**Background**
A heavy-machinery works moves assemblies of up to 20 t between bays on steel stands, and each move ties up an overhead crane. It wants a battery-powered flatbed trolley with a lifting deck. The trolley drives under a loaded stand, lifts it clear, carries it and sets it down. One person walks beside it with a radio control.

**Goals**
- Payload 20 t, with the load's centre up to 200 mm from the deck's middle in any direction. The trolley must refuse to travel with a load that it cannot carry safely.
- Full lift within 40 s, with the stand's feet at least 100 mm off the floor.
- At least 20 m/min loaded, on slopes up to 2 %.
- Outer turning radius at most 6.2 m.
- 3 km of loaded travel and 40 lifts between charges; recharged within 12 h.
- Ten years' service at 200 days a year.
- Works cost at most EUR 60,000 each.

**Constraints**
- The stands' undersides are 900 mm above the floor, with 2,000 mm clear between the legs. They bear through at least four cross members that reach over the deck's width and are spread over 3,000 mm of its length.
- Deck at least 3,100 x 1,400 mm.
- Trolley at most 4,200 mm long and 1,850 mm wide. Empty mass at most 5 t, the limit of the maintenance crane.
- Concrete floor; wheels on one axle may stand 20 mm apart in height.
- 48 V supply and 10.6 kW of installed motor power, which the site's battery service is set up for. Charging from a 230 V, 16 A socket. Battery ventilation to EN 62485-3.
- Proof test at 125 % of the payload.
- Twelve trolleys a year.

## Design

**What 20 t off centre does**

I take 4 t for the empty trolley, so 24 t rolls on the floor, or 6 t a wheel on four wheels. The deck weighs about 1.1 t, so the lift raises 21.1 t, or 207 kN.

The offset sizes most parts. With the load 200 mm to one side, that side's lifting points take 70 % of it. Lengthwise, it moves about 1 t onto each wheel of one axle.

**Height under the stand**

The stand's underside at 900 mm sets the stack. The chassis top is at 680 mm and the lowered deck at 855 mm, which leaves 45 mm to drive in. A stroke of 200 mm brings the deck to 1,055 mm, 155 mm above where it meets the stand.

A scissor lift is the obvious alternative. Folded to 150 mm on arms 1.5 m long, it stands at 5.7 degrees, and its cylinder must push 207 / tan 5.7° = 2.1 MN. Four upright cylinders at the corners push 52 kN each. They stand 3,180 x 1,010 mm apart, beyond the wheels at either end.

**Four cylinders that stay level**

An 80 mm bore has 5,027 mm² and needs 103 bar for 52 kN. At 8 L/min shared by four, the deck rises 6.6 mm/s and takes 30 s. A gear flow divider feeds the four nearly equally; a slip of 4 % between two makes 8 mm, where the controller stops, so its maker must state the slip at 141 bar beside 64. With 20 t placed 200 mm to one side, a cylinder carries 71 kN at 141 bar, under its section's 210 bar relief. The pack's own relief, at 135 bar, sees the mean of the four.

Under load the chassis bows and the rods' tops spread, by an estimated 2 mm. So the deck is not clamped to them. Each rod carries a ball seat that slides on a bronze washer with 5 mm of play all round. At 71 kN over a ring of 42 to 56 mm the pressure is 66 MPa; the washer bears 100.

**A deck that bends little**

A plain plate of 3,100 x 1,400 mm would need to be 45 mm thick for the stress that I accept, would weigh 1.5 t and would sag three times as far. I use two box spars of 139.7 mm with 12.7 mm walls, five joists, edge channels and a 9.5 mm plate. At 70 % of the load one spar sees 58 kN m on 233,000 mm³, or 250 MPa. S355 yields at 355, and this counts neither plate nor edge beams.

**A chassis round two girders**

The cylinders stand 600 mm beyond the axles, so half the lifted weight bends the chassis by 103 kN x 0.6 m = 62 kN m. Two boxes of 203 x 102 x 12.7 mm take this at 96 MPa. With the load 200 mm to one side, the lifted weight's centre lies 190 mm out, beyond the nearer box at 150, which then carries 113 % of the moment: about 220 MPa, if the side beams are left out. Between the boxes are 198 mm for cables and hoses, and outside them a battery box on each side.

At twelve a year, patterns for castings would not pay within the cost aim. The structure is sawn sections and laser- or plasma-cut plate in S355, MAG-welded. Where two plates share one pin or axle, they are bored loose and the pair is welded in on a mandrel.

**Four wheels on an uneven floor**

A frame that does not twist by 20 mm would lift one wheel and leave 12 t on each of a diagonal pair. I hang the steered axle on a beam that rocks 2 degrees each way on a 70 mm pin, which allows 41 mm between its wheels.

The price is that the drive wheels take all the roll moment: 6 t + 20 t x 200 / 1,160 = 9.4 t on one, or 9.6 t with the load also a little toward that axle. A steered wheel gets 7.0 t. A press-on polyurethane tyre of 450 x 200 mm bears 7.5 t, which suits the steered pair. The drive pair is 300 mm wide, for 11.25 t.

Each wheel has one 25 mm disc under the middle of its tyre, welded through into the rim.

**Steering without sweeping the bay**

Turning the whole axle by 30 degrees would swing a tyre's inner corner to about 325 mm from the centre line, into the hydraulic pack's tray, which reaches out to 380. So each wheel turns about its own centre, in a fork under a slewing ring.

Turning on the spot needs about 0.8 x 69 kN x 42 mm = 2,300 N m. A 0.8 kW gearmotor through 24 on 96 teeth gives 2,800. With the inner wheel at 30 degrees and the outer at 23, the outermost corner runs at 5.5 m.

**Traction and energy**

With 2 % rolling resistance and a 2 % slope, 235 kN needs 9.4 kN, or 1,060 N m a wheel. A 3 kW motor on a 150:1 hub gives 1,450 N m at 25 m/min. The hub's own bearings carry 12 t. Brakes of 20 N m on the motors hold 27 kN at the tyres, against 4.7 kN on the slope. Two drives, two steering motors and a 3 kW pump add up to 10.6 kW.

A day takes (3.9 kWh rolling + 0.5 kWh lifting) / 0.6 = 7.3 kWh. Twenty-four lead-acid cells of 320 Ah hold 15.4 kWh. Lithium would be lighter, but the mass limit does not ask for it and the cost aim speaks against it. The cells' gas leaves through notches in the bulkheads, 350 cm² a box where the standard asks 300.

**Refusing a bad load**

Each cylinder has a pressure sensor and a laser for its stroke. From the pressures the controller works out the load's weight and centre. It stops lifting and bars travel at 22 t, at 7.4 t on a steered wheel or 11 t on a drive wheel, or when two strokes differ by 8 mm. Stop buttons, radio stop and charger contacts act through a two-channel safety relay.

**Building and servicing it**

Chassis and deck are welded and painted first. Drives, rocking axle, cylinders and hydraulic pack follow, then cabinet and harness. The battery boxes slide in from the sides, top sheets go on, the deck is craned on and bolted, and the covers come last.

Cables and hoses run between the girders through grommets, with slack loops to the rocking axle. Inverters sit on an aluminium plate in the nose cabinet, so only thin wires cross to its door.

Someone will reach in under the raised deck, so four steel props ride on the nose's hood, two screws in each. With the isolator off, one is set round each rod from the deck's end, between the cylinder's gland and the collar under the deck. Then, with all hands out, the isolator is on only while the deck is let down 40 mm onto them, and off again before anyone reaches in. The load puts up to 71 kN on a prop. Until the pump stops, the rod pulls too, with up to 135 bar on 2,564 mm², or 35 kN. Together that is 106 kN on 1,000 mm² of the collar, or 106 MPa; the prop's S355 yields at 355.

The wheel covers pass air but no finger. A tyre at full lock comes within 22 mm of their outer face. ISO 13857 asks 120 mm behind a hole of 26 mm, but 10 mm behind a slot of 6 mm. So each cover has 146 slots of 6 x 117 mm, 1,010 cm² in all, and no hand slot. On the level a drive wheel gives 1 kW and, at the 0.6 above, 0.65 kW turns to heat; its tyre adds 0.5 kW by rolling. Air 32 K warmer than the hall leaves the slots at about 0.31 m/s and carries off these 1.15 kW; to be measured. Behind the notch for the charging plug, a steel plate from skirt to side beam keeps a hand off the wheel.

**Check against the brief**

- Payload 20 t at 200 mm: met by calculation; at most 9.6 of 11 t on a drive wheel, 7.0 of 7.4 t on a steered one, if the empty 4 t stand evenly; each wheel to be weighed.
- Refusing bad loads: built in, to be tested.
- Lift: met, if the divider's slip allows; 30 of 40 s. The feet rise 155 mm, less about 25 mm that deck, chassis and tyres give, which leaves 130 where 100 are asked.
- Speed and slope: met; 25 m/min for the 20 asked, 1,060 of 1,450 N m.
- Turning radius: met, 5.5 of 6.2 m.
- Range: met by calculation, 7.3 of 12.3 kWh at 80 % discharge, which leaves 5 for empty runs, steering and controls. Charging: met; 35 A restores an 80 % discharge in about 9 of 12 h.
- Ten years: 6,000 km and 80,000 lifts. The drive wheels' disc welds bear an estimated 7,800 km at 10.6 t; to be tested. Fatigue of the spars' and girders' welds, at up to 250 and 220 MPa a lift, isn't shown; it must be worked out with plate and side beams counted, and what falls short made thicker.
- Cost: not costed. Stock sections, cut plate, lead-acid cells and bought drives serve it; to be priced against the EUR 60,000 before release.
- Stands: met; 45 mm under them, about 170 mm each side.
- Deck: met, 3,476 x 1,576 mm of plate for 3,100 x 1,400.
- Size: met; about 3,815 of 4,200 mm with the key in its switch, 1,663 of 1,850 mm over the hanging lashing rings.
- Mass: about 4 of 5 t, met by estimate; to be weighed.
- Floor: met for one axle, 41 mm. If both axles stand 20 mm out in opposite senses, 1.96 of the 2 degrees are used. That leaves under 1 mm, which unequally pressed tyres can take up, so the rocker plates must be cut lower under the girders' pads; then to be tested under load.
- Supply, power and socket: met; 48 V, 10.6 kW, 10 of 16 A. Ventilation: met, 308 cm² for the 300 asked at the narrowest, the battery lids.
- Proof test: 25 t needs 127 bar of the 135, and the controller's 22 t limit set aside; to be tested, once the losses in divider, hoses and seals are known. If they exceed the other 8 bar, the relief valve must be set higher for it.

Weak spots:
- The trolley stands on a triangle, so part loads near the rear corners are limited to between one and three tonnes. A crane that sets more there tips the chassis onto a stop, and the trolley refuses to move. That lurch can hurt a slinger, and half the trolley's 4 t x 1,980 / 500 = 7.9 t, set 500 mm beyond either axle, tips it over altogether. So no crane may load the deck, and eight signs along its edges say so: goods go onto a stand, which the trolley lifts slowly and within its limits. A sign alone stops no crane, so the slingers must be taught it too; the works has yet to agree.
- For work under the top sheets the deck is craned off. Until the props stand, only oil holds the deck up over the hand that sets them. This stays open: the props need handles that keep the hand outside the deck, not yet in the model.
- The drive brackets hang 57 mm above the floor.

design.py (build123d, millimetres) builds the pieces and their assembly, and ends with product, the parts list, where each made piece names the folder of its shop programs. Its other words: bodies: what moves as one, the first standing still; joins: how the copies of a body hold; joints: a tree, each at 0 in the pose drawn; stops: copies that meet at the end of a range; couples: gears, screws, belts and cables; rolls: how it runs on the floor; cables: drawn only; order: each copy with the way it comes from, and how far; show: about six seconds of the product at work; along: threaded on before the wire is fixed; carries: the load of its use; yearly: how many are made in a year; spec: the ratings, loads, sizes and flows of such a product; drives: what moves each axis; tools: tool points with their payload. Part 1 of 5:

FILE: design.py
"""Battery transfer cart with a lifting deck, 20 t: the nose with the cabinet is -x, the cart's left side -y."""
import math

from build123d import *


# Plate as the shop stocks it, named by its nearest whole millimetre
T1, T2, T3, T5, T6, T8, T10, T13, T16, T19, T25, T32 = 1.52, 1.9, 3.04, 4.76, 6.35, 7.94, 9.53, 12.7, 15.88, 19.05, 25.4, 31.75
PITCH = {3: 0.5, 5: 0.8, 6: 1, 8: 1.25, 10: 1.5, 12: 1.75, 16: 2, 20: 2.5, 24: 3}
CLEAR = {3: 3.4, 5: 5.5, 6: 6.6, 8: 9, 10: 11, 12: 13.5, 16: 17.5, 20: 22, 24: 26}
PORT, GAUGE_PORT, PORT_PITCH = 16.66, 13.16, 1.337  # G3/8 and G1/4, ISO 228
PANEL_HOLE, PANEL_THREAD = 22.5, 22  # IEC 60947-5-1 panel devices, M22 x 1.5
WELD_GAP, LEAD_IN = 0.1, 1
EDGE_BREAK = 0.3  # at 45 degrees, on the cut edges of plates that a hand meets; it is cut, but drawn sharp
SIDES = (-1, 1)

# Chassis
HALF_L, HALF_W, SKIRT, TOP = 1750, 800, 100, 680
BEAM_H, BEAM_D, BEAM_T = 120.65, 63.5, 9.525
IN_X, IN_Y, BEAM_LOW, BED = HALF_L - BEAM_D, HALF_W - BEAM_D, TOP - BEAM_H, TOP - T5
BEAM_MID, BEAM_GAP, WEB_X, WEB_Y = TOP - BEAM_H / 2, BEAM_H - 2 * BEAM_T, IN_X + BEAM_T, IN_Y + BEAM_T
BEAM_RIB_X, RIB_HOLE = 980, 20
END_PLATE_GAP = 1  # a beam's end plate stands on the lower flange; the weld closes this room under the upper one
GIRDER_W, GIRDER_H, GIRDER_T, GIRDER_R, GIRDER_Y = 101.6, 203.2, 12.7, 19, 150
GIRDER_LOW = BED - GIRDER_H
DUCT_W, DUCT_H, DUCT_Z, DUCT_R = 170, 130, 520, 15  # window for cables and hoses between the girders
AXLE_X, BULKHEAD_X = 990, 490
BRACKET_SPAN = 190
CROSS_XS = (-AXLE_X - BRACKET_SPAN, -AXLE_X + BRACKET_SPAN, 662)
CROSS_LOW, CROSS_WINDOW, CROSS_WINDOW_Z, BRACKET_Y, BRACKET_TOP = 120, (440, 190, 60), 295, 385, 470
# Charging gas leaves under the top sheets, by notches in bulkheads and cross plates, to the openings round the posts: 350 cm2 a box, where EN 62485-3 asks 300
VENT_W, VENT_H, VENT_R, VENT_Y = 300, 60, 30, 380
POST_X, POST_Y = 1590, 505
POST_GAP, POST_PLATE_LOW, SEAT_LOW = 78, 380, 540
POST_PLATE_XS = (-POST_X - POST_GAP - T13, -POST_X + POST_GAP, POST_X - POST_GAP - T13, POST_X + POST_GAP)
SEAT_L, SEAT_W, SEAT_HOLE, SEAT_TOP = 170, 210, 120, SEAT_LOW + T25
WELL_X, WELL_IN, WELL_OUT = 1440, 300, 675  # the openings round the posts
SEAM_XS, SEAM_GAP = (-425, 310), 1
SHEET_EDGE_Y, LEDGE_W, LEDGE_GAP, WING_THREAD = 715, 44.45, 2, 14  # what the top sheets are screwed to; a ledge ends clear of the bulkheads
GIRDER_SCREW_XS = (-1630, -1050, -460, -390, 275, 345, 1050, 1630)
LEDGE_SCREW_XS, WING_SCREW_XS = GIRDER_SCREW_XS[2:6], tuple(x + T13 / 2 for x in POST_PLATE_XS[1:3])
EYE_Y, BOSS = 610, 63.5
EYE_XS = (CROSS_XS[1] - T13 / 2 - BOSS / 2, CROSS_XS[2] + T13 / 2 + BOSS / 2)
TRAY_HALF, TRAY_LOW, TRAY_FROM, TRAY_TO, TRAY_R = 380, 120, 1245, POST_X + POST_GAP + T13, 10
TRAY_WINDOW, TRAY_WINDOW_Z = (110, 180, 25), 255

# Nose and tail
NOSE_X, NOSE_HALF, NOSE_KINK, NOSE_END, NOSE_R = -2050, 750, -1790, -1632, 10
NOSE_LOW, KINK_LOW, NOSE_TOP, HOOD_SLOPE = 140, 116, 614, 9
RECESS_HALF, LAMP_AT, LAMP_HOLE = 450, (613, 500), 90
LAMP_PLATE_X, HORN_AT = -1925, (570, 370)
SHELF_Z, SHELF_W, SHELF_L, SHELF_X = 150, 90, 280, -1890
CORNER_FROM, CORNER_Y, REAR_HALF, REAR_STOP = 1555, 660, 720, (430, 300)  # rear face
REAR_SCREW_Y, ANTENNA_Z = 690, 532
# Four props ride on the hood, their open sides up. For work under the raised deck each is set round a rod, between gland and collar: 106 kN, 35 of them the rod's own pull, on 1000 mm2 of the collar
PROP_HALF, PROP_REACH, PROP_L, PROP_R, PROP_SCREW = 43, 30, 190, 16, 60
PROP_X, PROP_YS = 150, (-450, -150, 150, 450)
PROP_HOLES = [(PROP_X, y + s * PROP_SCREW) for y in PROP_YS for s in SIDES]

# Covers and plates
COVER_TOP, COVER_IN, FRONT_COVER_END, REAR_COVER_END = 558, 495, -1664, 1590
NOTCH_X, NOTCH_Z = -1495, 378
PLUG_WALL_IN, PLUG_WALL_STRIP, PLUG_WALL_LAP = 520, 700, 20  # it passes the laser's cable and the inlet's screws
FRONT_GRID_X, REAR_GRID_X, GRID_Z, GRID_HOLE, GRID_PITCH, GRID_COUNT, GRID_OFFSET = -1015, 968, 273, 26, 36, (10, 7), 190
HAND_SLOT, HAND_Z = (120, 55, 15), 478
TYRE_SLOT, TYRE_SLOT_PITCH, TYRE_SLOT_COUNT = (117, 6), (10, 125), (73, 2)  # no finger reaches the tyre, which comes within 22 of the cover's outer face
TAB, SIGN_Z = 40, 605
SCREW_ZS = (SKIRT + TAB / 2, BEAM_LOW - TAB / 2)
FRONT_TABS = [(NOSE_END + TAB / 2, z) for z in (SCREW_ZS[0], 346)] + [(-BULKHEAD_X - TAB / 2, z) for z in SCREW_ZS] + [(FRONT_GRID_X, SCREW_ZS[1])]
REAR_TABS = [(BULKHEAD_X + TAB / 2, z) for z in SCREW_ZS]
CORNER_SCREW_X = 1572
FRONT_SCREWS, REAR_SCREWS = FRONT_TABS, REAR_TABS + [(CORNER_SCREW_X, z) for z in SCREW_ZS]
END_PLATE_L, ARROW, LETTER, NAME_PLATE, RATING_PLATE, DATA_PLATE = 150, (150, 90), (80, 90), (400, 88), (200, 80), (170, 150)
RATING_AT, RATING_SCREW_GRID = (-600, 510), (184, 64)

# Deck
STROKE, PAD = 200, (60, 90)
DECK_H, DECK_T, DECK_LOW = 139.7, 7.938, TOP + T25 + STROKE
DECK_MID, DECK_TOP, DECK_INSET = DECK_LOW + DECK_H / 2, DECK_LOW + DECK_H, 12
SPAR_T, SPAR_R, JOIST_PITCH = 12.7, 19, 578
SPAR_Y = 485  # a little inboard of the posts, so that the lowered spars pass the eye bolts by 10 whichever way their rings stand
JOIST_XS = [k * JOIST_PITCH for k in range(-2, 3)]
DECK_RIB_X, RING_XS = 955, [(k - 1.5) * HALF_L / 2 for k in range(4)]
RING_R, RING_BAR, RING_LEG, RING_OUT, RING_Z = 89, 11, 8, 22, DECK_LOW + 78
DECK_SIGN, DECK_SIGN_XS = (300, 90), (-745, 0, 745)  # between the lashing rings and ribs
RING_DY, RING_DZ = BEAM_D - DECK_T - RING_OUT, RING_Z - DECK_LOW - DECK_T
RING_DROOP = math.degrees(math.atan2(RING_DZ, RING_DY) - math.asin(RING_BAR / math.hypot(RING_DY, RING_DZ)))

# Lift cylinders: 80 bore, 56 rod
BORE, ROD_D, BARREL_D, BARREL_WALL, BARREL_L = 80, 56, 101.6, 11.112, 356
FLANGE, FLANGE_BOLTS, GLAND_BOLT_R, SPIGOT_H = 160, 124, 66, 4
BARREL_TOP = SEAT_TOP + T25
BARREL_LOW = BARREL_TOP - BARREL_L
GLAND_D, GLAND_T, GLAND_NECK, GLAND_IN, GLAND_BORE = 150, 20, 30, 96, 56.2
PISTON_D, PISTON_H, PISTON_SOCKET, PISTON_SINK = 79.8, 50, 8, 18
PISTON_LOW, ROD_PORT_Z = BARREL_TOP - GLAND_IN - PISTON_H, BARREL_L - GLAND_IN - 6
BASE_H, BASE_IN, WELD_BEVEL = 30, 8, 6
PORT_BOSS_D, PORT_BOSS_L, PORT_SPIGOT, PORT_PASSAGE, PORT_THREAD, PORT_CORE = 25.4, 24, 10, 6, 13, 15.5
COLLAR_D, COLLAR_H, COLLAR_POCKET, PILOT_D, PILOT_H, BALL_SEAT_H = 108, 45, 36, 60, 4, 20
# The deck floats on ball seats: under 20 t the chassis bows and each rod's top moves 2.2 outward, and the rest allows a cylinder 0.5 degrees of lean
FLOAT, LIFT_PLAY, RETAINER_D, RETAINER_HEAD, RETAINER_HEAD_H, RETAINER_BORE, RETAINER_SINK = 5, 0.5, 30, 46, 6, 17, 7
FLOAT_HOLE, HEAD_HOLE, SPAR_HOLE = RETAINER_D + 2 * FLOAT, RETAINER_HEAD + 2 * FLOAT + 1, 50
# Each seat slides on a self-lubricating washer (friction 0.10 to 0.16; 71 MPa at 76 kN). A polyurethane buffer of 2 kN/mm centres the collar, seals its pocket and takes the braking:
# in a full stop the deck slides 4 of its 5, and a raised rod gets 16 kN, which is 320 MPa where it yields at 650
SLIDE_BORE, SLIDE_D, SLIDE_T, SLIDE_SINK = 42, 66, 2, 1
POCKET_D, BUFFER_GROOVE, BUFFER_GRIP = 84, (90, 3, 19), 0.3
# Each post pad is centred on its rod before its bolts are tightened; their holes take up 5 each way between the two weldments
POST_PAD, POST_BOLTS, POST_HOLE, POST_WASHER_D, POST_WASHER_T = (190, 140), (150, 44), 22, 35, 5
COLLAR_LOW = DECK_LOW - T19 - COLLAR_H
ROD_LOW, ROD_TOP = PISTON_LOW + PISTON_H - PISTON_SOCKET, COLLAR_LOW + COLLAR_POCKET + SLIDE_SINK - SLIDE_T - BALL_SEAT_H
ROD_L, ROD_THREAD, RETAINER_L = ROD_TOP - ROD_LOW, 35, DECK_LOW - RETAINER_SINK + LIFT_PLAY - ROD_TOP
# Grooves: (diameter at the bottom, from z, to z)
PISTON_SEAL_GROOVE, PISTON_RING_GROOVES = (70, 16, 24), [(77, 3, 13), (77, 27, 37)]
PISTON_O_SEAT = (34, PISTON_H - PISTON_SOCKET - 2.3, PISTON_H - PISTON_SOCKET)  # O-ring 26 x 3 under the rod's shoulder
ROD_NOSE_D, ROD_NOSE_L = 26, 6  # the inner wall of that O-ring's groove
ROD_SEAL_GROOVE, GLAND_RING_GROOVES = (66, 2, 10), [(59, -86, -71), (59, -41, -26), (59, -22, -7)]
GLAND_O_SEAT, BACK_UP_T = (75.2, -80, -75.85), 1.4  # O-ring 74 x 3; a back-up ring above it, on the side away from the oil, closes the gap to the barrel
GLAND_O_GROOVE = (*GLAND_O_SEAT[:2], GLAND_O_SEAT[2] + BACK_UP_T)
SCARF_ANGLE, SCARF_GAP = 30, 0.2  # the back-up ring's cut
WIPER_D, WIPER_H, SEAL_PRESS = 66, 7, 0.8
PISTON_LAND = 40
# Each cylinder has a pressure sensor in its holding valve, and a laser on the post plate that measures up to the deck's spar; a fifth laser looks down at the rocking beam
GAUGE_Z, GAUGE_L = -20, 65
LASER, LASER_SCREWS, LASER_PLUG_L, STROKE_LASER_Z, BEAM_LASER_Z = (50, 60, 24), [(-19, -20), (19, -20)], 10, 505, 570

# Wheels
# The rear axle rocks, so the drive wheels take all of the roll moment and are the wider pair. 20 t may stand 250 off the deck's middle:
# that puts 10.6 t on a drive wheel and 7.4 t on a steered one. The controller weighs each load and refuses more; its limits and the load chart stand with the product
WHEEL_R, WHEEL_W, DRIVE_W, TYRE_FLANK, RIM_D, RIM_BORE = 225, 200, 300, 15, 380, 330.2
BAND_D, BOND = RIM_D + 12, 0.02  # the tyre's steel band and its coat of bonding agent
DRIVE_Y, STEER_Y = 580, 590
# A drive wheel's one disc stands under the middle of its tyre, and is welded right through into a rim 25 thick, with the toes ground. The stress range there is 35 MPa
# with 20 t centred, under the weld's fatigue limit of 47, and 57 MPa at 10.6 t, which it bears for 7800 km
# A steered wheel has a like rim and disc, and its disc is welded right through to the hub too
DISC_BEVEL = 10
STUD_R, STUD_COUNT, STUD_L, SPIGOT_D = 137.5, 10, 50, 220
HUB_SEAT, HUB_BOLT_R, HUB_BOLT_COUNT, BRACKET_R = 240, 137.5, 12, 168
BRACKET_FACE = BRACKET_Y + T32
DRUM_FACE = DRIVE_Y - T25 / 2 - BRACKET_FACE
CLAMP_HOLES = [(x, z) for x in (-150, 150) for z in (140, 220)]
MOTOR_BOLT_R, MOTOR_L, BRAKE_BOLT_R, BRAKE_L, ENCODER_BOLT_R, HUB_RATIO = 95, 230, 56, 55, 36, 150
HUB_D, HUB_BORE, HUB_L = 152.4, 101.6, 190
AXLE_D, CUP_D, CUP_L, CONE_L, BEARING_L, CUP_Z = 60, 110, 24, 28, 29.75, 53  # bearing 32212
CONE_Z = CUP_Z + BEARING_L - CONE_L
SEAL_D, SEAL_L = 75, 12

# Steering and rocking beam
STEER, ROCK = 30, 2
OUTER_LOCK = round(math.degrees(math.atan(1 / (1 / math.tan(math.radians(STEER)) + STEER_Y / AXLE_X))), 1)  # the outer wheel, when the inner one is at full lock
FORK_GAP, FORK_LOW, LEG_W, LEG_R, FORK_R, EAR_R, EAR_HALF = 104, 465, 180, 60, 168, 222, 51
CROWN_T, RING_SEAT_T, RING_SEAT_HALF = T25 - SPIGOT_H, 44.45 - SPIGOT_H, 130  # both are faced round a spigot
CROWN_HOLD_R = 70
FORK_OUT, FORK_TOP = FORK_GAP + T19, FORK_LOW + CROWN_T
MODULE, RING_TEETH, PINION_TEETH, GEAR_W, BACKLASH = 4, 96, 24, 40, 0.2
MESH = MODULE * (RING_TEETH + PINION_TEETH) / 2
RACE_R, BALL_R, SLEW_BORE, SLEW_STEP, OUTER_BOLT_R, OUTER_COUNT, INNER_BOLT_R, INNER_COUNT = 128, 10, 165, 6, 152, 16, 100, 12
RACE_FACE_D, GEAR_CENTRING, SPIGOT_PLAY = 240, 258, 0.1
ARM_LOW = FORK_TOP + GEAR_W + SLEW_STEP
ROCKER_HALF, ROCKER_TIP, ROCKER_TOP, ROCKER_LOW, ARM_ROOT, ARM_RELIEF = 150, STEER_Y + 125, 646, 170, STEER_Y - 158, 6
ROCKER_IN = ROCKER_HALF - T25
BEAM_LASER_X = AXLE_X - ROCKER_HALF + T25 / 2
PIN_D, PIN_Z, BUSH_D, BUSH_L, BUSH_FLANGE, BOSS_D, BOSS_BORE, BOSS_HALF = 70, 310, 80, 70, 5, 120.65, 76.2, 155
HANGER_X, HANGER_LOW = BOSS_HALF + BUSH_FLANGE + 0.8, 235
HANGER_OUT = HANGER_X + T25
# Two gussets behind each hanger take the axle's push into the girders: 37 kN, over a sill of 10, gives 74 MPa at the hanger's weld and 160 at most
GUSSET_L, GUSSET_H, GUSSET_TOE, GUSSET_SNIPE, GUSSET_Y = 115, 140, 15, 12, GIRDER_Y - GIRDER_W / 2 + GIRDER_R
HANGER_BORE, LEG_BORE = PIN_D + 0.3, AXLE_D + 0.25  # each pair is bored loose and welded on a mandrel, which keeps it in line within 0.2
ROCK_PAD_W = 60
ROCKER_DIP = PIN_Z + (GIRDER_LOW - T13 - PIN_Z) * math.cos(math.radians(ROCK)) - (GIRDER_Y + ROCK_PAD_W / 2) * math.sin(math.radians(ROCK))
KEEPER_EDGE, KEEPER_BOLTS = 29, [(-35, 55), (35, 55)]
MOTOR_SHELF_Z, GEAR_PILOT, GEAR_FLANGE, GEAR_BOLT_GRID, SHAFT_D, KEY_W, KEY_TOP = 436, 110, (140, 200, 16), (100, 160), 50, 14, 28.8  # keyway DIN 6885, 14 x 9
PINION_HUB_D, PINION_HUB, MOTOR_SHELF_HALF, MOTOR_SHELF_T = 76, 26, 82, 24
# Ring seats and motor shelves are machined loose, then dowelled and screwed between the rocker plates; the dowels fix the gears' centres. Each kind of fixing has
# (diameter, length), its places along the edge from the piece's axis, and its height over the piece's face
SEAT_SCREW, SEAT_DOWEL = ((16, 55), (-50, 0, 50), 24), ((16, 50), (-100, 100), 24)
SHELF_SCREW, SHELF_DOWEL = ((12, 45), (-20, 20), MOTOR_SHELF_T / 2), ((10, 45), (-52, 52), MOTOR_SHELF_T / 2)
PINION_SEAT, GUARD_HALF, GUARD_GAP, GUARD_THREAD = FORK_TOP - MOTOR_SHELF_Z, 70, 3, 14
GUARD_R, GUARD_TOP = MODULE * (RING_TEETH / 2 + 1) + GUARD_GAP, PINION_SEAT + GEAR_W + 20
GUARD_SCREWS = [(MOTOR_SHELF_HALF, s * 45, MOTOR_SHELF_T / 2) for s in SIDES]
PINION_WASHER_D = 66
SENSOR_D, SENSOR_BOLT_R, SENSOR_THREAD = 36, 28, 10

# Battery: two boxes of twelve cells, one each side of the girders
BOX_Y, BOX_HALF, BOX_LOW, BOX_TOP, BOX_EAR, BOX_EAR_Z = 755, 350, 108, 550, 470, 470
CELL, CELL_POST, CELL_GAP = (198, 83, 402), 50, 1
BOX_IN, BOX_L, BOX_LIP, BOX_R = 1.5 * CELL[0] + 2 * CELL_GAP, 4 * CELL[1] + 5 * CELL_GAP, 380, 6
RAIL_W, RAIL_Z, RAIL_L, BOX_BOLT_X, RAIL_THREAD = 158.75, 478, 345, 395, 28
RAIL_X = BULKHEAD_X - T13 - RAIL_W / 2
RAIL_FLARE, RAMP_L, RAMP_H, RAMP_W = 20, 30, 8, 65  # lead-ins for the box
BOX_STOP_X, BOX_STOP_IN, BOX_DRAW, BOX_SLOT_W = 362, 60, 100, 16  # two bolts stop the box while its weight is still over the rails, until forks are under it
# The box is craned by its four ears, which stand outside the lid: by the bolt holes in the front pair and a hole in each of the back pair
BACK_HALF, BACK_EAR_FOOT, BACK_EAR_TOP, LIFTING_HOLE, LIFTING_AT = BOX_IN + T5 + 4, 250, 546, 18, (355, 526)
# An insulating lid covers the posts. It lies on two steel bars, higher than the posts, which take the knock if a box is lifted into the side beam;
# its slots pass the gas (308 cm2) and no finger
BOX_RIM, POST_LEAD_Z = RAIL_Z + T25 + T5, BOX_LOW + T5 + CELL[2] + 12
LID_BAR, LID_BAR_X, LID_SCREW_PITCH, LID_THREAD = (280, 12.7, 38.1), 317, 200, 12
LID_T, LID_HALF, LID_INSET, LID_LOW, LID_NOTCH = 4, 330, 18, 517, 24
LID_SLOT, LID_SLOT_PITCH, LID_SLOT_COUNT, LID_ROW_PITCH, LID_FIELDS = (130, 8), 20, 3, 140, (5, 2)
LID_TOP = BOX_RIM + LID_BAR[2] + LID_T
BOX_HAND_SLOT, BOX_HAND_Z, BOX_HOLE, BOX_HOLE_AT, BOX_BLANK_AT = (70, 30, 4), 522, 24, (-190, 517), (-190, 480)
BOX_FITTINGS = [(245, 527), (338, 527), (0, 185)]
PLUG_AT, PLUG_L, PLUG_SCREWS, BATTERY_FUSE_AT = (-595, 330), 180, [(0, -18), (0, 18)], (-175, 270)

# Cabinet
CAB_BACK, CAB_D, CAB_HALF, CAB_LOW, CAB_H, CAB_R = -1765, 240, 405, SHELF_Z + T6 + T19, 375, 2
CAB_MID, CAB_FRONT, CAB_RIM = CAB_LOW + CAB_H / 2, CAB_BACK - CAB_D, 24
GASKET_T, GASKET_W, DOOR_SPACER_D, DOOR_SPACER_T = T8, 10, 12, 5.5  # the foam is squeezed by a third, down to the spacers
DOOR_BACK, PANEL_X = CAB_FRONT - T6 - DOOR_SPACER_T, CAB_BACK - T2 - T6
DOOR_SCREWS = [(u * (CAB_HALF - CAB_RIM / 2), CAB_MID + v * (CAB_H - CAB_RIM) / 2) for u in SIDES for v in SIDES]
DOOR_EDGE, DOOR_R, DOOR_PLAY, KEY_RECESS = 22, 3, 1.5, (3.2, 24.1)  # the key recess is that of IEC 60947-5-1
HINGE_X, HINGE_U, HINGE_ZS, HINGE_D, HINGE_L, HINGE_PIN = DOOR_BACK - T3, 426, (240, 485), 14, 35, (8, 22)
DOOR_SWING = round(90 + math.degrees(math.atan2(RECESS_HALF - HINGE_U, HINGE_X - NOSE_X)), 1)  # until it lies against the nose
CABINET_PLATE, CABINET_PLATE_AT = (130, 95), (143, 497)
FOOT_W, FOOT_L, FOOT_Y, FOOT_BOLTS = 50.8, 210, 412, (-90, 90)
PANEL_HALF, PANEL_LOW, PANEL_TOP, PANEL_NOTCH = 365, 205, 521, (100, 463)
PANEL_SCREWS = [(u, z) for u in (-355, 355) for z in (216, 510)]
ENTRY, ENTRY_Z, ENTRY_PITCH = (176, 66), 503, 21
DOOR_PARTS = {"Stop button": (-335, 460), "Fault lamp": (-289, 460), "Power lamp": (-243, 460), "Start button": (-197, 460), "Mode selector": (-151, 460),
              "Key switch": (-243, 403), "Link lamp": (-321, 508), "Display": (-70, 455), "Reset button": (-80, 369), "Battery gauge": (351, 503), "Isolator handle": (8, 455)}
KEYED = ("Mode selector", "Key switch", "Display", "Battery gauge")
RECEIVER_AT, RECEIVER_SCREWS = (-323, 298), (-24, 24)
HANDLE_SCREWS, ISOLATOR_SHAFT, ISOLATOR_DROP = [(-20, 0), (20, 0)], 8, 37
# Units on the cooling plate: (width, height, depth), places, terminals
CONTACTS = {"in": (-20, 8), "out": (20, 8), "coil": (-20, -18), "mirror": (20, -18)}
UNITS = {"Traction inverter": ((140, 170, 65), [(275, 295), (125, 295)],
                               {"plus": (-20, -50), "minus": (-50, -50), "U": (-40, -15), "V": (0, -15), "W": (40, -15), "can": (-45, 20), "stop": (-15, 20), "encoder": (15, -50), "brake": (45, -50)}),
         "Steering drive": ((90, 120, 45), [(-5, 280), (-105, 280)], {"plus": (-28, -22), "minus": (0, -22), "motor": (28, -22), "can": (-28, 22), "stop": (0, 22), "angle": (28, 22)}),
         "Fuse box": ((230, 56, 65), [(228, 490)], {"in": (-75, 0), "right steering": (-45, 0), "pump": (-15, 0), "left steering": (15, 0), "right traction": (45, 0), "left traction": (75, 0)}),
         "Main fuse": ((44, 104, 65), [(-76, 400)], {"in": (0, -26), "out": (0, 26)}),
         "Isolator": ((92, 84, 65), [(DOOR_PARTS["Isolator handle"][0], DOOR_PARTS["Isolator handle"][1] - ISOLATOR_DROP)], {"in": (-20, -8), "out": (20, -8)}),
         "Contactor": ((104, 60, 65), [(122, 420)], CONTACTS),
         "Pump contactor": ((104, 60, 65), [(234, 420)], CONTACTS),
         "Pre-charge unit": ((64, 68, 65), [(324, 420)], {"out": (-24, 0), "coil": (-8, 0), "enable": (8, 0), "in": (24, 0)}),
         "Control fuse": ((40, 60, 30), [(-124, 424)], {"charger": (-13, 0), "control": (0, 0), "in": (13, 0)}),
         "Converter": ((64, 104, 40), [(-180, 400)], {"plus": (16, 18), "minus": (-16, 18), "24 V": (0, -20)}),
         "Safety relay": ((45, 104, 65), [(-245, 400)], {"supply": (-11, -22), "pump": (11, -22), "reset": (-11, 0), "drives": (11, 0), "channels": (-11, 22), "main": (11, 22)}),
         "Negative bar": ((56, 104, 25), [(-310, 400)], {"left traction": (-14, -24), "right traction": (14, -24), "left steering": (-14, -8), "right steering": (14, -8),
                                                         "control": (-14, 8), "pump": (14, 8), "charger": (-14, 26), "battery": (14, 26)})}
UNIT_FOOT, TERMINAL_H = 4, 10
BOARD, BOARD_T, BOARD_AT, BOARD_HOLES, BOARD_HOLE, STANDOFF_H = (160, 100), 1.6, (-255, 280), (148, 88), 3.2, 10
BOARD_PLUGS = {"supply": (-52, -40), "can": (-22, -40), "left posts": (14, -40), "door": (52, -40), "right posts": (60, -8), "beam": (66, 5),
               "pump": (-45, 40), "valves": (-15, 40), "beacon": (15, 40), "horn": (45, 40)}
CHARGER_AT, CHARGER_SCREWS = (-1880, 300), [(x, z) for x in (-100, 100) for z in (-60, 60)]
WALL_HOLE_AT, WALL_HOLE, EARTH_AT = (-1730, 520), 54, (-680, 405)
INLET_AT, INLET_SCREWS = (-680, 465), (-22, 22)
PACK_X, PACK_SCREWS, DIVIDER_SCREWS = 1365, [(x, y) for x in (-70, 70) for y in (-200, 60)], [(0, -100), (0, 100)]


# Sketches and features that several pieces share
def outline(points):
    """A flat face through corners (x, y) or (x, y, radius)."""
    face = Face(Wire.make_polygon([p[:2] for p in points]))
    for x, y, radius in (p for p in points if len(p) > 2):
        face = face.fillet_2d(radius, [face.vertices().sort_by_distance((x, y, 0))[0]])
    return face if face.normal_at().Z > 0 else -face


def symmetric(half):
    """The corners of an outline from those on one side of the y axis."""
    return half + [(-p[0], *p[1:]) for p in reversed(half)]


def folded(points, thickness, radius):
    """The section of a bent sheet whose one face runs through the points; the metal lies to the left of them."""
    corners = [Vector(*p) for p in points]
    lefts = [(b - a).normalized().rotate(Axis.Z, 90) for a, b in zip(corners, corners[1:])]
    face, back = [points[0]], [tuple(corners[0] + lefts[0] * thickness)[:2]]
    for corner, before, after in zip(corners[1:], lefts, lefts[1:]):
        inner = corner + (before + after) * (thickness / (1 + before.dot(after)))
        turns_left = before.cross(after).Z > 0
        face.append((corner.X, corner.Y, radius + thickness * turns_left))
        back.append((inner.X, inner.Y, radius + thickness * (not turns_left)))
    return outline(face + [points[-1], tuple(corners[-1] + lefts[-1] * thickness)[:2]] + back[::-1])


def section(points):
    """Half the section of a round piece, through (diameter, z)."""
    return Face(Wire.make_polygon([(d / 2, 0, z) for d, z in points]))


def band(inner, outer, low, high):
    return section([(inner, low), (outer, low), (outer, high), (inner, high)])


def circle_of(radius, count, start=0):
    return [(radius * math.cos(a), radius * math.sin(a)) for a in (math.radians(start + 360 * k / count) for k in range(count))]


def grid_of(length, width):
    return [(i * length / 2, j * width / 2) for i in SIDES for j in SIDES]


def holes(points, diameter):
    with Locations(*points):
        Circle(diameter / 2, mode=Mode.SUBTRACT)


def blind_thread(size, depth):
    """A tapped hole down from each place, with the drill's run-out and point."""
    core, floor = size - PITCH[size], depth + 3 * PITCH[size]
    shape = section([(0, 0), (size, 0), (size, -depth), (core, -depth), (core, -floor), (0, -floor - 0.3 * core)])
    add(Solid.revolve(shape, 360, Axis.Z), mode=Mode.SUBTRACT)


def blind_hole(diameter, depth):
    """A reamed hole down from each place; its floor is drawn flat, at the drill's point"""
    drum(diameter, -depth - 0.3 * diameter, 0, Mode.SUBTRACT)


def seat(diameter, mouth, end):
    """A bore on the z axis between two heights, with a lead-in at its mouth."""
    shape = section([(0, mouth), (diameter + 2 * LEAD_IN, mouth), (diameter, mouth + math.copysign(LEAD_IN, end - mouth)), (diameter, end), (0, end)])
    add(Solid.revolve(shape, 360, Axis.Z), mode=Mode.SUBTRACT)


def spigot(diameter, root, end):
    """A centring spigot on the z axis, with a lead-in at its end."""
    shape = section([(0, root), (diameter, root), (diameter, end - math.copysign(LEAD_IN, end - root)), (diameter - 2 * LEAD_IN, end), (0, end)])
    add(Solid.revolve(shape, 360, Axis.Z))


def drum(diameter, low, high, mode=Mode.ADD):
    with Locations((0, 0, low)):
        Cylinder(diameter / 2, high - low, align=(Align.CENTER, Align.CENTER, Align.MIN), mode=mode)


def block(length, width, low, high, mode=Mode.ADD):
    with Locations((0, 0, low)):
        Box(length, width, high - low, align=(Align.CENTER, Align.CENTER, Align.MIN), mode=mode)


def hexagon(flats, low, high):
    corners = circle_of(flats / math.sqrt(3), 6)
    extrude(Face(Wire.make_polygon([(x, y, low) for x, y in corners])), high - low, dir=(0, 0, 1))


def gear(teeth):
    """An involute spur gear of 20 degrees, with a tooth on +x and the hob's fillet in its roots."""
    pressure, pitch_r, corner = math.radians(20), MODULE * teeth / 2, MODULE / 2
    base_r, root_r, tip_r = pitch_r * math.cos(pressure), pitch_r - 1.25 * MODULE, pitch_r + MODULE
    involute = lambda a: math.tan(a) - a
    half = lambda r: (math.pi * MODULE / 2 - BACKLASH) / (2 * pitch_r) + involute(pressure) - involute(math.acos(min(base_r / r, 1)))
    flank = [(r, half(r)) for k in range(6) for r in [root_r + corner + (tip_r - root_r - corner) * k / 5]]
    foot = [(root_r + corner * (1 - math.sin(a)), flank[0][1] + corner * (1 - math.cos(a)) / root_r) for a in (math.pi / 2, math.pi / 4, 0)]
    polar = lambda r, a: Vector(r * math.cos(a), r * math.sin(a))
    edges, step = [], 2 * math.pi / teeth
    for middle in (k * step for k in range(teeth)):
        rising, falling = [polar(r, middle - a) for r, a in flank], [polar(r, middle + a) for r, a in reversed(flank)]
        before, after = [polar(r, middle - a) for r, a in foot], [polar(r, middle + a) for r, a in reversed(foot)]
        edges += [Edge.make_three_point_arc(*before), Edge.make_spline(rising), Edge.make_three_point_arc(rising[-1], polar(tip_r, middle), falling[0]), Edge.make_spline(falling),
                  Edge.make_three_point_arc(*after), Edge.make_three_point_arc(after[-1], polar(root_r, middle + step / 2), polar(root_r, middle + step - foot[0][1]))]
    return Face(Wire(edges))


def facing(point, way, x_dir=None):
    """A place whose z axis points that way."""
    return Plane(origin=point, z_dir=way, x_dir=x_dir).location


# Bolt circles
STUDS, HUB_BOLTS, MOTOR_BOLTS = circle_of(STUD_R, STUD_COUNT), circle_of(HUB_BOLT_R, HUB_BOLT_COUNT, 15), circle_of(MOTOR_BOLT_R, 4, 45)
BRAKE_BOLTS, ENCODER_BOLTS, SENSOR_BOLTS = circle_of(BRAKE_BOLT_R, 3, 90), circle_of(ENCODER_BOLT_R, 2), circle_of(SENSOR_BOLT_R, 2, 90)
OUTER_BOLTS, INNER_BOLTS = circle_of(OUTER_BOLT_R, OUTER_COUNT), circle_of(INNER_BOLT_R, INNER_COUNT, 180 / INNER_COUNT)
GEAR_BOLTS, GLAND_BOLTS = grid_of(*GEAR_BOLT_GRID), circle_of(GLAND_BOLT_R, 4)
CROWN_HOLES, DISC_HOLES = circle_of(CROWN_HOLD_R, 6), circle_of(STUD_R, STUD_COUNT // 2, 180 / STUD_COUNT)


# Sawn sections lie along x; plates lie flat, and those that stand in the cart have their height over the floor as y
def channel(height, wall, half_length, mitred=True):
    with BuildPart() as piece:
        with BuildSketch(Plane.YZ):
            Rectangle(height, BEAM_D, align=(Align.CENTER, Align.MIN))
            with Locations((0, wall)):
                Rectangle(height - 2 * wall, BEAM_D, align=(Align.CENTER, Align.MIN), mode=Mode.SUBTRACT)
        extrude(amount=half_length + BEAM_D * mitred, both=True)
        if mitred:
            with BuildSketch(Plane.XZ):
                add(outline(symmetric([(half_length, 0), (half_length + BEAM_D, BEAM_D)])))
            extrude(amount=height, both=True, mode=Mode.INTERSECT)
    return piece.part


def make_side_beam():
    return channel(BEAM_H, BEAM_T, IN_X)


def make_end_beam():
    return channel(BEAM_H, BEAM_T, IN_Y)


def beam_rib(height, wall):
    with BuildPart() as piece:
        with BuildSketch():
            half = height / 2 - wall - WELD_GAP
            add(outline([(0, -half, 4), (BEAM_D - wall, -half), (BEAM_D - wall, half), (0, half, 4)]))
            holes([((BEAM_D - wall) / 2, 0)], RIB_HOLE)
        extrude(amount=T13)
    return piece.part


def make_beam_rib():
    return beam_rib(BEAM_H, BEAM_T)


def make_beam_end_plate():
    with BuildPart() as piece:
        block(END_PLATE_L, BEAM_GAP - END_PLATE_GAP, 0, T6)
    return piece.part


GIRDER_LASER_HOLES = [(BEAM_LASER_X + u, -GIRDER_W / 2, BEAM_LASER_Z - v - GIRDER_LOW - GIRDER_H / 2) for u, v in LASER_SCREWS]


def make_girder():
    with BuildPart() as piece:
        with BuildSketch(Plane.YZ):
            RectangleRounded(GIRDER_W, GIRDER_H, GIRDER_R)
            RectangleRounded(GIRDER_W - 2 * GIRDER_T, GIRDER_H - 2 * GIRDER_T, GIRDER_R - GIRDER_T, mode=Mode.SUBTRACT)
        extrude(amount=IN_X, both=True)
        with Locations(*[(x, 0, GIRDER_H / 2) for x in GIRDER_SCREW_XS]):
            Hole(3, GIRDER_T + 1)
        with Locations(*[facing(at, (0, -1, 0)) for at in GIRDER_LASER_HOLES]):
            Hole(2.5, GIRDER_T + 1)
    return piece.part


def make_girder_cap():
    """Closes what the end beam leaves open of a girder's end"""
    with BuildPart() as piece:
        extrude(outline(symmetric([(GIRDER_W / 2 - 5, GIRDER_LOW + 5, GIRDER_R - 5), (GIRDER_W / 2 - 5, BEAM_LOW)])), T6)
    return piece.part


GIRDER_NOTCH = [(GIRDER_Y + GIRDER_W / 2 + WELD_GAP, BED), (GIRDER_Y + GIRDER_W / 2 + WELD_GAP, GIRDER_LOW, 15),
                (GIRDER_Y - GIRDER_W / 2 - WELD_GAP, GIRDER_LOW, 15), (GIRDER_Y - GIRDER_W / 2 - WELD_GAP, BED)]


def duct_window():
    with Locations((0, DUCT_Z)):
        RectangleRounded(DUCT_W, DUCT_H, DUCT_R, mode=Mode.SUBTRACT)


def vent_notches():
    with Locations(*[(s * VENT_Y, BED) for s in SIDES]):
        RectangleRounded(VENT_W, 2 * VENT_H, VENT_R, mode=Mode.SUBTRACT)


def make_bulkhead():
    with BuildPart() as piece:
        with BuildSketch():
            add(outline(symmetric([(HALF_W, SKIRT), (HALF_W, BEAM_LOW), (IN_Y, BEAM_LOW), (IN_Y, BED)] + GIRDER_NOTCH)))
            duct_window()
            vent_notches()
            with Locations((0, 270)):  # lightening windows
                with GridLocations(350, 1, 3, 1):
                    RectangleRounded(290, 220, 50, mode=Mode.SUBTRACT)
            holes([(s * PLUG_AT[0] + u, PLUG_AT[1] + v) for s in SIDES for u, v in PLUG_SCREWS], CLEAR[8])
            holes([(BATTERY_FUSE_AT[0] + u, BATTERY_FUSE_AT[1] + v) for u, v in unit_holes("Main fuse")], 5)
        extrude(amount=T13)
    return piece.part


def make_cross_plate():
    """It backs the drive brackets over their whole height, ties their feet together, and bears on their tops with its shoulders."""
    with BuildPart() as piece:
        with BuildSketch():
            add(outline(symmetric([(BRACKET_Y, CROSS_LOW), (BRACKET_Y, BRACKET_TOP), (BRACKET_FACE + 15, BRACKET_TOP), (IN_Y, BEAM_LOW), (IN_Y, BED)] + GIRDER_NOTCH)))
            duct_window()
            vent_notches()
            with Locations((0, CROSS_WINDOW_Z)):  # the rocking pin is driven out this way
                RectangleRounded(*CROSS_WINDOW, mode=Mode.SUBTRACT)
        extrude(amount=T13)
    return piece.part


def make_post_plate():
    """Two of these carry each pair of cylinder seats across to the girders."""
    with BuildPart() as piece:
        with BuildSketch():
            well = [(WELL_OUT + 5, BED), (WELL_OUT + 5, SEAT_LOW, 20), (WELL_IN + 50, SEAT_LOW, 40), (WELL_IN - 5, BED)]
            add(outline(symmetric([(IN_Y, POST_PLATE_LOW), (IN_Y, BED)] + well + GIRDER_NOTCH)))
            duct_window()
            holes([(INLET_AT[0], INLET_AT[1] + v) for v in INLET_SCREWS], CLEAR[8])
            holes([EARTH_AT], 6)
            holes([(s * POST_Y + u, STROKE_LASER_Z + v) for s in SIDES for u, v in LASER_SCREWS], 5)
        extrude(amount=T13)
        with Locations(*[facing((s * SHEET_EDGE_Y, BED, T13 / 2), (0, 1, 0)) for s in SIDES]):
            blind_thread(6, WING_THREAD)
    return piece.part


def cylinder_seat_face(bore):
    with BuildSketch() as plan:
        RectangleRounded(SEAT_W, SEAT_L, 6)
        holes([(0, 0)], bore)
        with Locations((BARREL_D / 2, 0)):  # lets the port boss through
            RectangleRounded(2 * (PORT_BOSS_L + 4), PORT_BOSS_D + 8, 4, mode=Mode.SUBTRACT)
        holes(grid_of(FLANGE_BOLTS, FLANGE_BOLTS), 16)
    return plan.face()


def make_cylinder_seat():
    """The four are held level and on pitch by one jig, in their bores, while they are welded in."""
    with BuildPart() as piece:
        extrude(cylinder_seat_face(SEAT_HOLE), T25)
        seat(SEAT_HOLE, T25, 0)  # on the flange's spigot
    return piece.part


def make_drive_bracket():
    """Its origin is on the axle. The pair is bolted to one mandrel while it is welded in, which sets toe and camber; the welds run round the cross plates' lower edges."""
    half = BRACKET_SPAN + T13 / 2 + 12
    with BuildPart() as piece:
        with BuildSketch():
            add(outline(symmetric([(half, CROSS_LOW - 15 - WHEEL_R, 10), (half, BRACKET_TOP - WHEEL_R)])))
            Circle(BRACKET_R)
            holes(HUB_BOLTS, CLEAR[16])
            holes(CLAMP_HOLES, CLEAR[8])  # for holding it on the mill
        extrude(amount=T32)
        seat(HUB_SEAT, T32, 0)  # H8 on the hub drive's pilot
    return piece.part


def make_hanger():
    """A cheek of the rocking pin; its origin is on the pin."""
    top = GIRDER_LOW - PIN_Z
    with BuildPart() as piece:
        with BuildSketch():
            add(outline(symmetric([(100, HANGER_LOW - PIN_Z, 30), (GIRDER_Y + 40, top - 50, 30), (GIRDER_Y + 40, top)])))
            holes(KEEPER_BOLTS, 12)
        extrude(amount=T25)
        seat(HANGER_BORE, T25, 0)
    return piece.part


def make_hanger_gusset():
    """Its origin is in the corner between hanger and girder, where it is cut back to clear their weld; x runs along the girder."""
    with BuildPart() as piece:
        extrude(outline([(GUSSET_SNIPE, 0), (0, -GUSSET_SNIPE), (0, -GUSSET_H), (GUSSET_TOE, -GUSSET_H), (GUSSET_L, -GUSSET_TOE), (GUSSET_L, 0)]), T16)
    return piece.part


def make_rock_pad():
    with BuildPart() as piece:
        block(2 * ROCKER_HALF, ROCK_PAD_W, 0, T13)
    return piece.part


def make_eye_boss():
    with BuildPart() as piece:
        block(BOSS, BOSS, 0, BOSS)
        Hole(12)
    return piece.part


LEDGE_HOLES = [(x, IN_Y - LEDGE_W / 2 - SHEET_EDGE_Y) for x in LEDGE_SCREW_XS]


def make_sheet_ledge():
    with BuildPart() as piece:
        block(2 * (BULKHEAD_X - T13 - LEDGE_GAP), LEDGE_W, -BEAM_T / 2, BEAM_T / 2)
        with Locations(*LEDGE_HOLES):
            Hole(3)
    return piece.part


RAIL_OUTLINE = [(RAIL_FLARE - RAIL_W / 2, 0), (RAIL_W / 2, 0), (RAIL_W / 2, RAIL_L), (-RAIL_W / 2, RAIL_L), (-RAIL_W / 2, RAMP_L)]
RAIL_BOLT, RAIL_STOP = (BOX_BOLT_X - RAIL_X, 0, 0), (BOX_STOP_X - RAIL_X, BOX_STOP_IN, T25 / 2)


def make_battery_rail():
    """It runs along y, and the battery box is bolted to its end at y = 0. It has a ramp on both faces, so that it serves on either hand."""
    with BuildPart() as piece:
        extrude(outline(RAIL_OUTLINE), T25 / 2, both=True)
        with BuildSketch(Plane.YZ.offset(-RAIL_W / 2)):
            for s in SIDES:
                add(outline([(0, s * T25 / 2), (RAMP_L, s * T25 / 2), (0, s * (T25 / 2 - RAMP_H))]))
        extrude(amount=RAMP_W, mode=Mode.SUBTRACT)
        with Locations(facing(RAIL_BOLT, (0, -1, 0))):
            blind_thread(12, RAIL_THREAD)
        with Locations(RAIL_STOP):
            Hole(5)
    return piece.part


def make_cover_tab():
    with BuildPart() as piece:
        block(TAB, TAB, 0, T8)
        Hole(4)
    return piece.part


TRAY_LINE = [(-TRAY_HALF, POST_PLATE_LOW), (-TRAY_HALF, TRAY_LOW), (TRAY_HALF, TRAY_LOW), (TRAY_HALF, POST_PLATE_LOW)]


def make_pack_tray():
    """In the cart's own coordinates."""
    with BuildPart() as piece:
        with BuildSketch(Plane.YZ.offset(TRAY_FROM)):
            add(folded(TRAY_LINE, T6, TRAY_R))
        extrude(amount=TRAY_TO - TRAY_FROM)
        with BuildSketch(Plane.XZ):  # hose windows
            with Locations((POST_X, TRAY_WINDOW_Z)):
                RectangleRounded(*TRAY_WINDOW)
        extrude(amount=TRAY_HALF, both=True, mode=Mode.SUBTRACT)
        with Locations(*[(PACK_X + x, y, TRAY_LOW) for x, y in PACK_SCREWS], *[(POST_X + x, y, TRAY_LOW) for x, y in DIVIDER_SCREWS]):
            Hole(CLEAR[10] / 2, 2 * T6)
    return piece.part


CHEEK_L = math.hypot(NOSE_KINK - NOSE_X, HALF_W - NOSE_HALF)
NOSE_LINE = [(NOSE_END, HALF_W), (NOSE_KINK, HALF_W), (NOSE_X, NOSE_HALF), (NOSE_X, -NOSE_HALF), (NOSE_KINK, -HALF_W), (NOSE_END, -HALF_W)]


def cheek_plane(side):
    """The outer face of a tapering cheek: y is the height, and x times -side runs back from the nose's corner."""
    back = Vector(NOSE_KINK - NOSE_X, side * (HALF_W - NOSE_HALF)).normalized()
    return Plane(origin=(NOSE_X, side * NOSE_HALF, 0), x_dir=back * -side, z_dir=back.rotate(Axis.Z, 90 * side))


RATING_SCREWS = [(RATING_AT[0] + u, RATING_AT[1] + v) for u, v in grid_of(*RATING_SCREW_GRID)]


def make_nose():
    """Front, cheeks and side returns from one plate, in the cart's own coordinates."""
    under_hood = lambda x: NOSE_TOP + (x - NOSE_X) * math.tan(math.radians(HOOD_SLOPE))
    kink_top, kink_x = under_hood(NOSE_KINK - 6), NOSE_KINK + 8
    with BuildPart() as piece:
        with BuildSketch():
            add(folded(NOSE_LINE, T6, NOSE_R))
        extrude(amount=TOP)
        with BuildSketch(Plane.XZ):
            add(outline([(NOSE_X - 10, KINK_LOW), (kink_x, KINK_LOW), (NOSE_END, SKIRT), (NOSE_END, BEAM_LOW), (-HALF_L, BEAM_LOW),
                         (-HALF_L, under_hood(-HALF_L)), (kink_x, kink_top), (NOSE_X - 10, kink_top)]))
        extrude(amount=HALF_W + 10, both=True, mode=Mode.INTERSECT)
        for side in SIDES:
            with BuildSketch(cheek_plane(side)):
                for front, kink, beyond in ((NOSE_TOP, kink_top, TOP), (NOSE_LOW, KINK_LOW, 0)):
                    add(outline([(-side * s, z) for s, z in ((-200, front), (20, front), (CHEEK_L - 6, kink), (CHEEK_L - 6, beyond), (-200, beyond))]))
            extrude(amount=-HALF_W, mode=Mode.SUBTRACT)
        with BuildSketch(Plane.YZ.offset(NOSE_X)):
            add(outline(symmetric([(RECESS_HALF, 0), (RECESS_HALF, BEAM_LOW, 4)])))
            with Locations(LAMP_AT):
                Circle(LAMP_HOLE / 2)
            with Locations(*RATING_SCREWS):
                Circle(2.5)
        extrude(amount=T6, mode=Mode.SUBTRACT)
    return piece.part


def make_hood():
    """x runs up the slope from the nose's front edge."""
    along = lambda x: (x - NOSE_X) / math.cos(math.radians(HOOD_SLOPE))
    half = [(0, NOSE_HALF - 0.5, NOSE_R + T6), (along(NOSE_KINK), HALF_W - 0.5), (along(-HALF_L), HALF_W - 0.5)]
    with BuildPart() as piece:
        extrude(outline(half + [(p[0], -p[1], *p[2:]) for p in reversed(half)]), T6)
        with Locations(*PROP_HOLES):
            Hole(3)
    return piece.part


def make_nose_wall():
    back = POST_PLATE_XS[0]
    with BuildPart() as piece:
        with BuildSketch():
            add(outline([(NOSE_X + T6, NOSE_LOW), (back, NOSE_LOW, 20), (back, BEAM_LOW), (NOSE_X + T6, BEAM_LOW)]))
            holes([WALL_HOLE_AT], WALL_HOLE)
            holes([(CHARGER_AT[0] + x, CHARGER_AT[1] + z) for x, z in CHARGER_SCREWS], CLEAR[6])
        extrude(amount=T6)
    return piece.part


def make_cabinet_shelf():
    with BuildPart() as piece:
        with BuildSketch():
            add(outline(symmetric([(SHELF_L / 2, 0), (SHELF_L / 2, SHELF_W, 15)])))
            holes([(x, RECESS_HALF - FOOT_Y) for x in FOOT_BOLTS], CLEAR[8])
        extrude(amount=T6)
    return piece.part


def make_plug_wall():
    """Keeps a hand in the cover's notch off the wheel; it laps the back of the post plate."""
    lap, top, out = POST_PLATE_LOW + PLUG_WALL_LAP, BEAM_LOW - 2, HALF_W - 3
    with BuildPart() as piece:
        extrude(outline([(PLUG_WALL_IN, SKIRT), (out, SKIRT), (out, top), (PLUG_WALL_STRIP, top), (PLUG_WALL_STRIP, lap), (PLUG_WALL_IN, lap)]), T6)
    return piece.part


def make_lamp_plate():
    with BuildPart() as piece:
        with BuildSketch():
            add(outline([(RECESS_HALF + T6, 310), (670, 310, 20), (670, 550, 20), (RECESS_HALF + T6, 550)]))
            holes([LAMP_AT, HORN_AT], PANEL_HOLE)
        extrude(amount=T6)
    return piece.part

CORNER_LINE = [(CORNER_FROM - WEB_X, 0), (0, 0), (0, HALF_W - CORNER_Y)]
CORNER_ZS = [s * (SCREW_ZS[1] - SCREW_ZS[0]) / 2 for s in SIDES]
CORNER_HOLES = {(0, 1, 0): [(CORNER_SCREW_X - WEB_X, 0, z) for z in CORNER_ZS], (-1, 0, 0): [(0, HALF_W - REAR_SCREW_Y, z) for z in CORNER_ZS]}  # by the way they go in


def make_rear_corner():
    """Its origin is on the outer corner, at half its height."""
    with BuildPart() as piece:
        with BuildSketch():
            add(folded(CORNER_LINE, T8, NOSE_R))
        extrude(amount=(BEAM_LOW - SKIRT) / 2, both=True)
        with Locations(*[facing(at, way) for way, points in CORNER_HOLES.items() for at in points]):
            Hole(4, 2 * T8)
    return piece.part


def perforations(x):
    with Locations((x - GRID_OFFSET, GRID_Z), (x + GRID_OFFSET, GRID_Z)):
        with GridLocations(GRID_PITCH, GRID_PITCH, *GRID_COUNT):
            Rectangle(GRID_HOLE, GRID_HOLE, mode=Mode.SUBTRACT)
    with Locations((x, HAND_Z)):
        RectangleRounded(*HAND_SLOT, mode=Mode.SUBTRACT)


def tyre_slots(x):
    with Locations((x, GRID_Z)):
        with GridLocations(*TYRE_SLOT_PITCH, *TYRE_SLOT_COUNT):
            SlotOverall(*TYRE_SLOT, rotation=90, mode=Mode.SUBTRACT)


def make_front_cover():
    with BuildPart() as piece:
        with BuildSketch():
            add(outline([(FRONT_COVER_END, SKIRT, 3), (-COVER_IN, SKIRT, 3), (-COVER_IN, COVER_TOP, 3), (NOTCH_X, COVER_TOP, 3), (NOTCH_X, NOTCH_Z, 15), (FRONT_COVER_END, NOTCH_Z, 3)]))
            tyre_slots(FRONT_GRID_X)
            holes(FRONT_SCREWS, CLEAR[8])
        extrude(amount=T3)
    return piece.part


def make_rear_cover():
    with BuildPart() as piece:
        with BuildSketch():
            add(outline([(COVER_IN, SKIRT, 3), (REAR_COVER_END, SKIRT, 3), (REAR_COVER_END, COVER_TOP, 3), (COVER_IN, COVER_TOP, 3)]))
            tyre_slots(REAR_GRID_X)
            holes(REAR_SCREWS, CLEAR[8])
        extrude(amount=T3)
    return piece.part


def make_rear_plate():
    with BuildPart() as piece:
        with BuildSketch():
            add(outline(symmetric([(REAR_HALF, SKIRT, 5), (REAR_HALF, COVER_TOP, 5)])))
            perforations(0)  # air for the pump motor
            holes([(s * REAR_SCREW_Y, z) for s in SIDES for z in SCREW_ZS], CLEAR[8])
            holes([(s * REAR_STOP[0], REAR_STOP[1]) for s in SIDES] + [(0, ANTENNA_Z)], PANEL_HOLE)
        extrude(amount=T5)
    return piece.part


SHEET_SCREWS = [(x, s * y) for xs, y in ((GIRDER_SCREW_XS, GIRDER_Y), (LEDGE_SCREW_XS + WING_SCREW_XS, SHEET_EDGE_Y)) for x in xs for s in SIDES]
SHEET_HOLE, SHEET_SINK = 7, 13.44  # countersink for ISO 10642 M6


def top_sheet(start, end):
    half = IN_Y - SEAM_GAP
    with BuildPart() as piece:
        with BuildSketch():
            add(outline([(start, -half), (end, -half), (end, half), (start, half)]))
            with Locations(*[(i * HALF_L, j * (WELL_IN + WELL_OUT) / 2) for i in SIDES for j in SIDES]):
                RectangleRounded(2 * (HALF_L - WELL_X), WELL_OUT - WELL_IN, 10, mode=Mode.SUBTRACT)
            holes([(x, s * EYE_Y) for x in EYE_XS for s in SIDES], CLEAR[24])
        extrude(amount=T5)
        with Locations(*[(x, y, T5) for x, y in SHEET_SCREWS if start < x < end]):
            CounterSinkHole(SHEET_HOLE / 2, SHEET_SINK / 2, counter_sink_angle=90)
    return piece.part


def make_front_top_sheet():
    return top_sheet(-IN_X + SEAM_GAP, SEAM_XS[0] - SEAM_GAP)


def make_middle_top_sheet():
    return top_sheet(SEAM_XS[0] + SEAM_GAP, SEAM_XS[1] - SEAM_GAP)


def make_rear_top_sheet():
    return top_sheet(SEAM_XS[1] + SEAM_GAP, IN_X - SEAM_GAP)


def sign(size):
    with BuildPart() as piece:
        with BuildSketch():
            RectangleRounded(*size, 4)
        extrude(amount=T1)
    return piece.part


def make_direction_plate():
    return sign(ARROW)


def make_side_plate():
    return sign(LETTER)


def make_name_plate():
    return sign(NAME_PLATE)


def make_rating_plate():
    with BuildPart() as piece:
        add(sign(RATING_PLATE))
        with Locations(*grid_of(*RATING_SCREW_GRID)):
            Hole(CLEAR[5] / 2)
    return piece.part


def make_battery_plate():
    return sign(DATA_PLATE)


def make_cabinet_plate():
    return sign(CABINET_PLATE)


def make_deck_sign():
    """Forbids loading the deck by crane."""
    return sign(DECK_SIGN)


# Deck
def make_deck_side_beam():
    return channel(DECK_H, DECK_T, IN_X)


def make_deck_end_beam():
    return channel(DECK_H, DECK_T, IN_Y)


def make_deck_rib():
    return beam_rib(DECK_H, DECK_T)
